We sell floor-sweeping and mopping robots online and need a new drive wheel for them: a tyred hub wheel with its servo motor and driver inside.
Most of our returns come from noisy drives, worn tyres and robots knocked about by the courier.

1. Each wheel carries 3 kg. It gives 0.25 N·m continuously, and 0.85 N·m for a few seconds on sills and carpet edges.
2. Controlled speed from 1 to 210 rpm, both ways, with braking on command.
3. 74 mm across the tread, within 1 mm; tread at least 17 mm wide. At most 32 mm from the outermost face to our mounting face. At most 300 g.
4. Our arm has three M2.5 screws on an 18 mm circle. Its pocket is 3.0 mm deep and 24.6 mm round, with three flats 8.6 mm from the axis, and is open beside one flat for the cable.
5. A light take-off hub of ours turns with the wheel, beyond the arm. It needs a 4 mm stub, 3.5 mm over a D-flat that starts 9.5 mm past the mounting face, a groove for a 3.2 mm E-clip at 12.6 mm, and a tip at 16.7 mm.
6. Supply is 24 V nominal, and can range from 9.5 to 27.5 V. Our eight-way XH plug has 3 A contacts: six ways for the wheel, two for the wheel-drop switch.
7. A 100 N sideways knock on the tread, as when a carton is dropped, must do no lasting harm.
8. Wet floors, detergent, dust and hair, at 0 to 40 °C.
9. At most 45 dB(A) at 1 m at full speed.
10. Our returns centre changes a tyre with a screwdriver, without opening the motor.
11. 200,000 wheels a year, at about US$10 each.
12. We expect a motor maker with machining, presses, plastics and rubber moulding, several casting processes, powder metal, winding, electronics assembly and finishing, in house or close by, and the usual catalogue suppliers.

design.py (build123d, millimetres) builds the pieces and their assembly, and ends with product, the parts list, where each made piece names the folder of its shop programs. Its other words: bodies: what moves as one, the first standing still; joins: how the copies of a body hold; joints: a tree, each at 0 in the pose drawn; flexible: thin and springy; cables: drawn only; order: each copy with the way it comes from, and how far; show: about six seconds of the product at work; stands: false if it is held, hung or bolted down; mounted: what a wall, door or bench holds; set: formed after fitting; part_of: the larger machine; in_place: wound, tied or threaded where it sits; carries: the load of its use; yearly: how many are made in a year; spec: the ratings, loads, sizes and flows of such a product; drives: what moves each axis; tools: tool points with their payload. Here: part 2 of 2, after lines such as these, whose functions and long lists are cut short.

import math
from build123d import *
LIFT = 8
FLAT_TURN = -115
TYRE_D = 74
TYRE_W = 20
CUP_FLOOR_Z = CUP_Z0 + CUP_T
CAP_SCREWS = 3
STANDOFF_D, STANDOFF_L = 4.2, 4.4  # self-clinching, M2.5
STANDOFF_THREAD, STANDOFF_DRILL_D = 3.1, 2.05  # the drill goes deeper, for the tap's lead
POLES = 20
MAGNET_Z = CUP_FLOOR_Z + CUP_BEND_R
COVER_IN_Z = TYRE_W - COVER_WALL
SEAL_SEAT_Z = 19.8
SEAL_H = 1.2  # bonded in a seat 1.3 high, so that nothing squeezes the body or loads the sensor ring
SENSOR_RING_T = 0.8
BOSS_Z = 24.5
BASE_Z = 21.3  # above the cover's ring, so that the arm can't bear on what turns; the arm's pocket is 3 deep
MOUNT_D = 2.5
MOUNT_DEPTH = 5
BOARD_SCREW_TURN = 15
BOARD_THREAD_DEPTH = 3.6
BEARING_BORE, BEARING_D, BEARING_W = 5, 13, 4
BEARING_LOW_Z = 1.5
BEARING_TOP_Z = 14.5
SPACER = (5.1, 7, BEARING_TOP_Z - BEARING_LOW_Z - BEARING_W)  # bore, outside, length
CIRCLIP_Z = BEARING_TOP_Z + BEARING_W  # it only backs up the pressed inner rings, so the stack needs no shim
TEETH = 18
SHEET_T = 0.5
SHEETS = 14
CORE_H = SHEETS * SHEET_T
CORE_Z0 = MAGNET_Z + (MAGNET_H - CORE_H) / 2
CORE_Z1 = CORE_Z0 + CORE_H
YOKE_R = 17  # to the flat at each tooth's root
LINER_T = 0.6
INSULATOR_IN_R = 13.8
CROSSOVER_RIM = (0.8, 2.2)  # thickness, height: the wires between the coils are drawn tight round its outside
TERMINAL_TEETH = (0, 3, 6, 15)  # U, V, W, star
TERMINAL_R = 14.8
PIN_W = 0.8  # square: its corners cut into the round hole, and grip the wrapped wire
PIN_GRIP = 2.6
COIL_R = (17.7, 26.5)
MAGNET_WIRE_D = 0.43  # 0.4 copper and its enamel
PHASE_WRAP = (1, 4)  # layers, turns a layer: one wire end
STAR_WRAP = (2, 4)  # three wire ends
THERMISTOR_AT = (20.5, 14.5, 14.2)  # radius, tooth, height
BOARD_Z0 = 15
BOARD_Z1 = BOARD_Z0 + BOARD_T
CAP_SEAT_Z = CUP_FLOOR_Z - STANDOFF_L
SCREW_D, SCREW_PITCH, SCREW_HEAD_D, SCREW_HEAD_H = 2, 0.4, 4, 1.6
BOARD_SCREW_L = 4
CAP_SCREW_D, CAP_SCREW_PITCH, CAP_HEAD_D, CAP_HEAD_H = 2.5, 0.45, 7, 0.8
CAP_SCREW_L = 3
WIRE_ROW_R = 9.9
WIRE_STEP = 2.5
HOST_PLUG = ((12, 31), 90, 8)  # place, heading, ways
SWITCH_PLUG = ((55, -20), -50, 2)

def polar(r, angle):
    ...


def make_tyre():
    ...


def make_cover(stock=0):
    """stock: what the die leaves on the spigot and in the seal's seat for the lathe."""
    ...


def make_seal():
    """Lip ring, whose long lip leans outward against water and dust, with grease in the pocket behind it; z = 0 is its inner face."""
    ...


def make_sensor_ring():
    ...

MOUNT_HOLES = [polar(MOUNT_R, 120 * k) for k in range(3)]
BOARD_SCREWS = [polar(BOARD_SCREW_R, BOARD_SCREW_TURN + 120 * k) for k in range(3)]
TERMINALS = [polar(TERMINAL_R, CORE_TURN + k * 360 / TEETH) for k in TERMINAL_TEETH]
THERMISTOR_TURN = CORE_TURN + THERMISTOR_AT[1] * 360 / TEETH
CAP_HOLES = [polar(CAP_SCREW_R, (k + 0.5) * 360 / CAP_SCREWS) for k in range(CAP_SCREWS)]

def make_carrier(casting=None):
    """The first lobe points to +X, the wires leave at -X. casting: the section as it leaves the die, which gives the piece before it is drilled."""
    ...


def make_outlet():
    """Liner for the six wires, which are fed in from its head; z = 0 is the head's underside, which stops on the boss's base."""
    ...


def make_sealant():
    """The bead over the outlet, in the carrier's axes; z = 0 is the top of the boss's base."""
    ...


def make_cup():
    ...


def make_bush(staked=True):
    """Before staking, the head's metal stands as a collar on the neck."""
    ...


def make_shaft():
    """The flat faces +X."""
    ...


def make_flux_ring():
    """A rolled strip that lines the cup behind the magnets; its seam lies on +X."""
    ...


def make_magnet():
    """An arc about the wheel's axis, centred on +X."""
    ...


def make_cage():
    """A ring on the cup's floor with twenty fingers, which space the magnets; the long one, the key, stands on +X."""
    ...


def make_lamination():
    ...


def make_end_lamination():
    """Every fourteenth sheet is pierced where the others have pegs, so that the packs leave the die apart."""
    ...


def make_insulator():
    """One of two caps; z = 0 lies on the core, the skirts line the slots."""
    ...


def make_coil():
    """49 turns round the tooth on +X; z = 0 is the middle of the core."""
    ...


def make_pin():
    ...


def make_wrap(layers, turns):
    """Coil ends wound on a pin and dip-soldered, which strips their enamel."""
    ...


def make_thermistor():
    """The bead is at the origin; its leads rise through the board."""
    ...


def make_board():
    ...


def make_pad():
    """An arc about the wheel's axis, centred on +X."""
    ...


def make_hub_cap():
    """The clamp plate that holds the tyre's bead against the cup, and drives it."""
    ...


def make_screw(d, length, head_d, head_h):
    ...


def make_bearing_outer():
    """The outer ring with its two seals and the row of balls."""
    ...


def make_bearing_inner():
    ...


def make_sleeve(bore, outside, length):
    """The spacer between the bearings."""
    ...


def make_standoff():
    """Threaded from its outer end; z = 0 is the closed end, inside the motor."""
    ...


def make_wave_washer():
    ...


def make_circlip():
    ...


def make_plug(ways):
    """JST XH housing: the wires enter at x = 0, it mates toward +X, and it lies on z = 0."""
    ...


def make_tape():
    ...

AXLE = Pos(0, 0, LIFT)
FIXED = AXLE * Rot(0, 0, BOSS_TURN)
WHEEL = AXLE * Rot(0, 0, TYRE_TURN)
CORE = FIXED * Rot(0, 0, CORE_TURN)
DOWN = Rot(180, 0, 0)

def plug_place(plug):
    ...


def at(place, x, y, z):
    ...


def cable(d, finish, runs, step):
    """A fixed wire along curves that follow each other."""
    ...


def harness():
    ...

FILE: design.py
def winding():
    """The ends of the coils: phase leads, links within each group of three (whose middle coil is wound the other way), crossovers to the opposite group, and the star."""
    pitch, wires = 360 / TEETH, []
    point = lambda r, tooth, z: at(CORE, *polar(r, tooth * pitch), z)
    wire = lambda points: wires.append(cable(MAGNET_WIRE_D, "copper", [Edge.make_spline(points)], WIRE_STEP))
    top, star, d = CORE_Z1 + LINER_T, TERMINAL_TEETH[3], MAGNET_WIRE_D
    rim = INSULATOR_IN_R + CROSSOVER_RIM[0] + d / 2
    out = [(COIL_R[0] + 0.5, 0.42), (YOKE_R - 0.6, 0.5), (rim + 0.25, 0.8)]  # radius and share of a pitch: from a coil, between two cheeks, to the rim
    for first in range(0, TEETH, 3):
        for k in (first, first + 1):
            wire([point(COIL_R[1] - 2, k + s, top + z) for s, z in ((0.3, 1.2), (0.5, 1.2), (0.7, 1.2))])
    for phase, k in enumerate(TERMINAL_TEETH[:3]):
        lead = lambda k, way, wrap, z: wire([point(q, k + way * s, z) for q, s in ((COIL_R[0] + 0.5, 0.45), (YOKE_R - 0.4, 0.42), (TERMINAL_R + PIN_W / 2 + wrap[0] * d - 0.3, 0.14))])
        lead(k, -1, PHASE_WRAP, top + d)
        z = CORE_Z0 - LINER_T - (phase + 0.5) * d
        wire([point(q, k + 2 + s, z) for q, s in out] + [point(rim, k + 2 + s / 2, z) for s in range(3, 12)] + [point(q, k + 9 - s, z) for q, s in out[::-1]])
        last, z = k + 11, top + (phase + 0.5) * d
        way = 1 if last < star else -1
        along = [point(rim, last + way * s / 2, z) for s in range(3, 2 * abs(star - last))]
        if along:
            wire([point(q, last + way * s, z) for q, s in out] + along + [point(TERMINAL_R, star - way * 0.25, z)])
        else:
            lead(star, -way, STAR_WRAP, z)
    return wires


if __name__ == "__main__":
    lamination, insulator, coil, pin, magnet, pad = make_lamination(), make_insulator(), make_coil(), make_pin(), make_magnet(), make_pad()
    outer_ring, inner_ring, wrap = make_bearing_outer(), make_bearing_inner(), make_wrap(*PHASE_WRAP)
    board_screw, cap_screw = make_screw(SCREW_D, BOARD_SCREW_L, SCREW_HEAD_D, SCREW_HEAD_H), make_screw(CAP_SCREW_D, CAP_SCREW_L, CAP_HEAD_D, CAP_HEAD_H)
    standoff = make_standoff()
    sockets = [CORE * Rot(0, 0, k * 360 / TEETH) * Pos(TERMINAL_R, 0, CORE_Z1 + LINER_T) for k in TERMINAL_TEETH]
    poles = [AXLE * Pos(0, 0, MAGNET_Z) * Rot(0, 0, (k + 0.5) * 360 / POLES) for k in range(POLES)]
    assembly = Compound(children=[
        FIXED * make_carrier(),  # Carrier-1
        *[AXLE * Pos(0, 0, z) * outer_ring for z in (BEARING_LOW_Z, BEARING_TOP_Z)],  # Bearing outer ring
        *[AXLE * Pos(0, 0, z) * inner_ring for z in (BEARING_LOW_Z, BEARING_TOP_Z)],  # Bearing inner ring
        FIXED * Pos(-WIRE_ROW_R, 0, BASE_Z) * make_outlet(),  # Cable outlet-1
        FIXED * Pos(0, 0, BASE_Z) * make_sealant(),  # Sealant-1
        *[FIXED * Pos(0, 0, BOARD_Z1) * Rot(0, 0, BOARD_SCREW_TURN + side * 60) * pad for side in (-1, 1)],  # Thermal pad
        FIXED * Pos(0, 0, BOARD_Z0) * make_board(),  # Driver board-1
        *[FIXED * Pos(x, y, BOARD_Z0) * DOWN * board_screw for x, y in BOARD_SCREWS],  # Board screw
        *[CORE * Pos(0, 0, CORE_Z0 + k * SHEET_T) * lamination for k in range(SHEETS - 1)],  # Lamination
        CORE * Pos(0, 0, CORE_Z1 - SHEET_T) * make_end_lamination(),  # End lamination-1
        CORE * Pos(0, 0, CORE_Z0) * DOWN * insulator,  # Insulator-1
        CORE * Pos(0, 0, CORE_Z1) * insulator,  # Insulator-2
        *[CORE * Pos(0, 0, CORE_Z0 + CORE_H / 2) * Rot(0, 0, k * 360 / TEETH) * coil for k in range(TEETH)],  # Coil
        *[socket * Pos(0, 0, -PIN_GRIP) * pin for socket in sockets],  # Terminal pin
        *[socket * wrap for socket in sockets[:3]],  # Phase wrap
        sockets[3] * make_wrap(*STAR_WRAP),  # Star wrap-1
        FIXED * Rot(0, 0, THERMISTOR_TURN) * Pos(THERMISTOR_AT[0], 0, THERMISTOR_AT[2]) * make_thermistor(),  # Thermistor-1
        WHEEL * make_cup(),  # Rotor cup-1
        *[WHEEL * Pos(x, y, CUP_FLOOR_Z) * DOWN * standoff for x, y in CAP_HOLES],  # Stand-off
        AXLE * make_bush(),  # Bush-1
        AXLE * Rot(0, 0, FLAT_TURN) * make_shaft(),  # Shaft-1
        AXLE * make_cage(),  # Magnet cage-1
        poles[0] * make_flux_ring(),  # Flux ring-1
        *[pole * magnet for pole in poles],  # Magnet
        AXLE * Pos(0, 0, BEARING_LOW_Z + BEARING_W) * make_wave_washer(),  # Wave washer-1
        AXLE * Pos(0, 0, BEARING_LOW_Z + BEARING_W) * make_sleeve(*SPACER),  # Bearing spacer-1
        AXLE * Pos(0, 0, CIRCLIP_Z) * make_circlip(),  # Circlip-1
        AXLE * make_cover(),  # Cover-1
        AXLE * Pos(0, 0, SEAL_SEAT_Z - SEAL_H) * make_seal(),  # Lip seal-1
        AXLE * Pos(0, 0, COVER_IN_Z - SENSOR_RING_T) * make_sensor_ring(),  # Sensor ring-1
        WHEEL * make_tyre(),  # Tyre-1
        WHEEL * make_hub_cap(),  # Hub cap-1
        *[WHEEL * Pos(x, y, CAP_SEAT_Z) * DOWN * cap_screw for x, y in CAP_HOLES],  # Cap screw
        AXLE * make_tape(),  # Tape wrap-1
        plug_place(HOST_PLUG) * make_plug(HOST_PLUG[2]),  # Host plug-1
        plug_place(SWITCH_PLUG) * make_plug(SWITCH_PLUG[2]),  # Switch plug-1
    ])


def copies(name, count):
    return [f"{name}-{k + 1}" for k in range(count)]


def put(names, way, travel):
    return {"put": names if isinstance(names, list) else [names], "from": [0, 0, way], "travel": travel}


def tapped(d, pitch, places, z0, z1):
    return [{"male": False, "d": d, "pitch": pitch, "from": [x, y, z0], "to": [x, y, z1]} for x, y in places]


BEARING = "BEARING 695"
PACK = [*copies("Lamination", SHEETS - 1), "End lamination-1"]
WRAPS = [*copies("Phase wrap", 3), "Star wrap-1"]

product = {
    "name": "74 mm direct-drive servo hub wheel",
    "yearly": 200000,
    "part_of": "floor-cleaning robot",
    "stands": False,
    "mounted": ["Carrier-1"],
    "pieces": {
        "Carrier": {"folder": "carrier", "material": "aluminium A380", "finish": "#232429 paint",
                    "threads": tapped(MOUNT_D, 0.45, MOUNT_HOLES, BOSS_Z, BOSS_Z - MOUNT_DEPTH) + tapped(SCREW_D, SCREW_PITCH, BOARD_SCREWS, BOARD_Z1, BOARD_Z1 + BOARD_THREAD_DEPTH)},
        "Cover": {"folder": "cover", "material": "aluminium A380", "finish": "#141416 paint"},
        "Tyre": {"folder": "tyre", "material": "rubber NR", "finish": "black rubber"},
        "Rotor cup": {"folder": "rotor_cup", "material": "steel DC01", "finish": "zinc steel"},
        "Flux ring": {"folder": "flux_ring", "material": "galvanised steel DX51D", "finish": "zinc steel"},
        "Bush": {"folder": "bush", "material": "cold-heading steel C10C", "finish": "zinc steel", "set": True},
        "Shaft": {"folder": "shaft", "material": "stainless steel 420", "finish": "stainless steel"},
        "Lamination": {"folder": "lamination", "material": "electrical steel M400-50A", "finish": "steel"},
        "End lamination": {"folder": "end_lamination", "material": "electrical steel M400-50A", "finish": "steel"},
        "Magnet cage": {"folder": "magnet_cage", "material": "PBT-GF30", "finish": "black plastic"},
        "Insulator": {"folder": "insulator", "material": "PA6", "finish": "#e8e4d4 plastic"},
        "Driver board": {"folder": "driver_board", "material": "FR4", "finish": "green"},
        "Thermal pad": {"folder": "thermal_pad", "material": "silicone", "finish": "#8fb4d0 rubber"},  # ceramic-filled, 3 W/m K
        "Lip seal": {"folder": "lip_seal", "material": "rubber NBR", "finish": "black rubber"},  # 50 Shore A, greased
        "Cable outlet": {"folder": "cable_outlet", "material": "TPE", "finish": "black plastic"},
        "Hub cap": {"folder": "hub_cap", "material": "PA6-GF30", "finish": "black plastic"},
        "Coil": {"bought": "enamelled copper wire 0.4 mm, class 155, solderable, 1.5 m wound on the tooth as 49 turns", "material": "copper", "finish": "#b5541c paint", "grams": 1.65},  # the turns are one varnished block
        "Phase wrap": {"bought": "tinned end of the winding wire, 4 turns on its pin", "material": "copper", "finish": "tin", "grams": 0.02},
        "Star wrap": {"bought": "three tinned ends of the winding wire, 8 turns in all on their pin", "material": "copper", "finish": "tin", "grams": 0.05},
        "Thermistor": {"bought": "glass bead NTC thermistor 10k, 1.3 mm, radial leads, to 250 C", "material": "glass", "finish": "#c8742c plastic", "grams": 0.01},
        "Magnet": {"bought": "neodymium arc magnet N45SH, R30.3 x 1.5 x 8, 14 deg, nickel plated", "material": "neodymium", "finish": "nickel", "grams": 0.63},
        "Sensor ring": {"bought": "bonded ring magnet 36 x 28 x 0.8, 20 poles on its face, index tab", "material": "bonded neodymium", "finish": "dark grey paint", "grams": 1.8},
        "Terminal pin": {"bought": "tinned brass terminal pin, 0.8 square x 6.3", "material": "brass", "finish": "tin", "grams": 0.03},
        "Bearing outer ring": {"bought": BEARING, "material": "steel", "finish": "blackened steel"},
        "Bearing inner ring": {"bought": BEARING},
        "Wave washer": {"bought": "wave spring washer for bearing 624, 12.6 x 10 x 0.2, 15 N", "material": "spring steel", "finish": "bright steel", "grams": 0.07, "flexible": True},
        "Bearing spacer": {"bought": "steel spacer sleeve 5.1 x 7 x 9", "material": "steel", "finish": "steel", "grams": 1.27},
        "Circlip": {"bought": "shaft circlip DIN 471 5 x 0.6, groove 4.8 x 0.7", "material": "spring steel", "finish": "blackened spring steel", "grams": 0.09, "flexible": True},
        "Board screw": {"bought": f"ISO7045 M2x{BOARD_SCREW_L}"},  # with a locking patch on its thread
        "Stand-off": {"bought": f"self-clinching blind stand-off M2.5 x {STANDOFF_L}, thread {STANDOFF_THREAD} deep", "material": "steel", "finish": "zinc steel", "grams": 0.34,
                      "threads": tapped(CAP_SCREW_D, CAP_SCREW_PITCH, [(0, 0)], STANDOFF_L, STANDOFF_L - STANDOFF_THREAD)},
        "Cap screw": {"bought": f"wafer head screw M2.5 x {CAP_SCREW_L}, head 7 x 0.8, cross recess, with a locking and sealing patch", "material": "steel", "finish": "blackened steel", "grams": 0.3,
                      "threads": [{"male": True, "d": CAP_SCREW_D, "pitch": CAP_SCREW_PITCH, "from": [0, 0, 0], "to": [0, 0, -CAP_SCREW_L]}]},
        "Sealant": {"bought": "UV-curing sealing compound, one bead", "material": "resin", "finish": "#1c2540 plastic", "grams": 0.12},
        "Tape wrap": {"bought": "cloth harness tape 19 mm, wound on", "material": "fabric", "finish": "black fabric", "grams": 0.1},
        "Host plug": {"bought": "JST XHP-8 keyed plug with crimp contacts, 250 V 3 A", "material": "PA6", "finish": "white plastic", "grams": 0.9},
        "Switch plug": {"bought": "JST XHP-2 keyed plug with crimp contacts, 250 V 3 A", "material": "PA6", "finish": "white plastic", "grams": 0.3},
    },
    "bodies": {
        "stator": ["Carrier-1"],
        "wheel": ["Rotor cup-1", "Flux ring-1", "Bush-1", "Shaft-1", *copies("Magnet", POLES), *copies("Bearing inner ring", 2), "Bearing spacer-1", "Magnet cage-1", "Circlip-1", *copies("Stand-off", CAP_SCREWS),
                  "Cover-1", "Lip seal-1", "Sensor ring-1", "Tyre-1", "Hub cap-1", *copies("Cap screw", CAP_SCREWS)],
    },
    "joints": [{"name": "wheel spin", "type": "hinge", "on": "stator", "moves": "wheel", "at": [0, 0, LIFT + TYRE_W / 2], "axis": [0, 0, 1]}],
    # 18 teeth, 20 poles, 294 turns and 1.23 ohm a phase: 0.168 N m per ampere. 210 rpm takes 4.3 V without load and 7.6 V at rated torque.
    # Peak torque and the seal's drag take 5.3 A at 11 V when cold, and 5.4 A at 15 V with the winding at 100 C.
    "drives": [{"joint": "wheel spin", "by": ["Coil-1", "Magnet-1"], "rated": 0.25, "peak": 0.85, "speed": 1260}],
    "tools": [{"on": "Tyre-1", "at": [0, -TYRE_D / 2, LIFT + TYRE_W / 2], "payload_kg": 3}],
    "joins": [
        ["Bearing outer ring-2", "Carrier-1", "glue"],  # retaining compound: 140 mm2 hold 700 N along the axis
        *[[ring, "Shaft-1", "press"] for ring in copies("Bearing inner ring", 2)],
        *[[name, "Carrier-1", "glue"] for name in copies("Thermal pad", 2)],  # self-adhesive
        ["Cable outlet-1", "Carrier-1", "press"],
        ["Sealant-1", "Carrier-1", "glue"],
        *[[lower, upper, "press"] for lower, upper in zip(PACK, PACK[1:])],  # interlocked in the die
        *[[sheet, "Carrier-1", "glue"] for sheet in PACK],  # one film of retaining compound in the pack's bore
        *[[name, cap, "tie"] for name in copies("Coil", TEETH) for cap in copies("Insulator", 2)],
        *[[name, "Insulator-2", "press"] for name in copies("Terminal pin", len(TERMINALS))],
        *[[wrap, pin, "solder"] for wrap, pin in zip(WRAPS, copies("Terminal pin", len(TERMINALS)))],
        ["Thermistor-1", "Driver board-1", "solder"],
        *[[name, "Driver board-1", "solder"] for name in copies("Terminal pin", len(TERMINALS))],
        *[[name, "Rotor cup-1", "press"] for name in copies("Stand-off", CAP_SCREWS)],  # clinched
        ["Bush-1", "Rotor cup-1", "stake"],
        ["Shaft-1", "Bush-1", "press"],
        ["Magnet cage-1", "Rotor cup-1", "glue"],  # cage, flux ring and magnets are bonded with one epoxy, and cured together
        ["Flux ring-1", "Rotor cup-1", "glue"],
        *[[name, "Flux ring-1", "glue"] for name in copies("Magnet", POLES)],
        ["Circlip-1", "Shaft-1", "snap"],
        ["Cover-1", "Rotor cup-1", "press"],  # wet with retaining compound, which locks and seals the seam
        ["Lip seal-1", "Cover-1", "glue"],
        ["Sensor ring-1", "Cover-1", "glue"],
        ["Tyre-1", "Rotor cup-1", "press"],  # stretched on; the hub cap's teeth bite into its bead and carry the torque
    ],
    # Supply: 9.5 to 27.5 V from the host's fused battery rail, 3 A at most, on the orange and white wires (AWG 24) from the host plug to J1 of the driver board.
    # On the board: 7 V, 50 mA (step-down converter U2, from the supply) for the gate drivers; 3.3 V, 30 mA (U3, from 7 V) for controller, Hall sensors and current amplifiers.
    # Motor: three half bridges (Q1 to Q6, 60 V, 20 milliohm) through the terminal pins U, V and W, 1.55 A rated and 5.4 A peak; the fourth pin is the star point.
    # Twelve coils lie in series between two pins; the driver holds their current by PWM of at most 95 %, and cuts it to the rated value after 5 s at peak.
    # Temperature: the thermistor (R12) lies between two coils; the driver lowers the current from 90 C, and switches it off at 100 C. The controller senses the board's own heat.
    # Brake: the grey wire has the controller close all three low sides. Command: 25 kHz PWM on blue, direction on green; speed pulses return on yellow.
    # Angle: three Hall sensors on the board under the sensor ring. Tab, fork, key and cage hold its poles within 1 degree of the magnets'.
    # At the final test a code on the PWM wire has the driver step the closed wheel round, and store what is left of that offset.
    # Protection: a 28 V surge clamp (D2) takes braking peaks
    # Stop: the black pair leads the suspension's wheel-drop switch from the switch plug to the host, which cuts the supply
    "cables": harness() + winding(),
    "order": [
        {"put": ["Carrier-1"]},
        put(["Bearing outer ring-2", "Bearing inner ring-2"], 1, 15),
        put("Cable outlet-1", 1, 10),
        put(copies("Thermal pad", 2), -1, 20),
        {"group": "board", "steps": [{"put": ["Driver board-1"]}, put("Thermistor-1", -1, 5)]},
        put("@board", -1, 20),
        put(copies("Board screw", 3), -1, 20),  # the six wires are then fed down through outlet and board, and soldered underneath
        {"group": "core", "steps": [
            {"put": ["Lamination-1"]},
            *[put(sheet, 1, 5) for sheet in PACK[1:]],  # the die stacks these, and gives the pack as one part
            put("Insulator-1", -1, 8),
            put("Insulator-2", 1, 8),
            put(copies("Terminal pin", len(TERMINALS)), 1, 6),
            *[{"put": [name], "in_place": "wound"} for name in copies("Coil", TEETH)],
            *[{"put": [name], "in_place": "wound"} for name in WRAPS],  # they are dip-soldered; varnish then locks coils and crossovers
        ]},
        put("@core", -1, 20),  # wet with retaining compound, and with thermal paste under the thermistor; its pins are then soldered from the board's open side, and the board is lacquered
        put("Wave washer-1", -1, 10),
        {"group": "rotor", "steps": [
            {"put": ["Rotor cup-1"]},
            put(copies("Stand-off", CAP_SCREWS), 1, 20),
            put("Bush-1", -1, 10),
            put("Shaft-1", 1, 20),
            put("Magnet cage-1", 1, 20),
            put("Flux ring-1", 1, 20),  # its seam lies behind the middle of a magnet, where no flux runs along it
            put(copies("Magnet", POLES), 1, 20),  # north and south in turn, down between the fingers to the ledge
            put(["Bearing outer ring-1", "Bearing inner ring-1"], 1, 45),
            put("Bearing spacer-1", 1, 40),
        ]},
        put("@rotor", -1, 50),  # a sleeve in the recess backs the upper inner ring, so that no ball carries the press
        put("Circlip-1", 1, 28),
        {"group": "cover", "steps": [{"put": ["Cover-1"]}, put("Lip seal-1", -1, 8), put("Sensor ring-1", -1, 8)]},
        put("@cover", 1, 30),  # over the harness, with its fork on the cage's key
        {"put": ["Sealant-1"], "in_place": "poured"},
        put("Tyre-1", -1, 25),
        put("Hub cap-1", -1, 8),
        put(copies("Cap screw", CAP_SCREWS), -1, 8),
        {"put": ["Tape wrap-1"], "in_place": "wound"},
        {"put": ["Host plug-1", "Switch plug-1"], "from": [1, 0, 0], "travel": 50},
    ],
    "carries": [{"on": ["Tyre-1"], "newtons": 30, "way": [0, 1, 0]}],
    "spec": {
        "grams": 250,
        "volts": 24,
        "watts": 70,
        "mates": [["Carrier-1", "PCD 18"]],
        "loads": [{"joint": "wheel spin", "newton_metres": 0.85},
                  {"on": "Tyre-1", "newtons": 100, "way": [0, 0, 1], "at": [0, -TYRE_D / 2, LIFT + TYRE_W / 2]}],  # a sideways knock on the tread
    },
    "show": [
        {"move": {"wheel spin": 90}, "seconds": 1.5},
        {"move": {"wheel spin": 1080}, "seconds": 2.5},
        {"move": {"wheel spin": 0}, "seconds": 2.5},
    ],
}
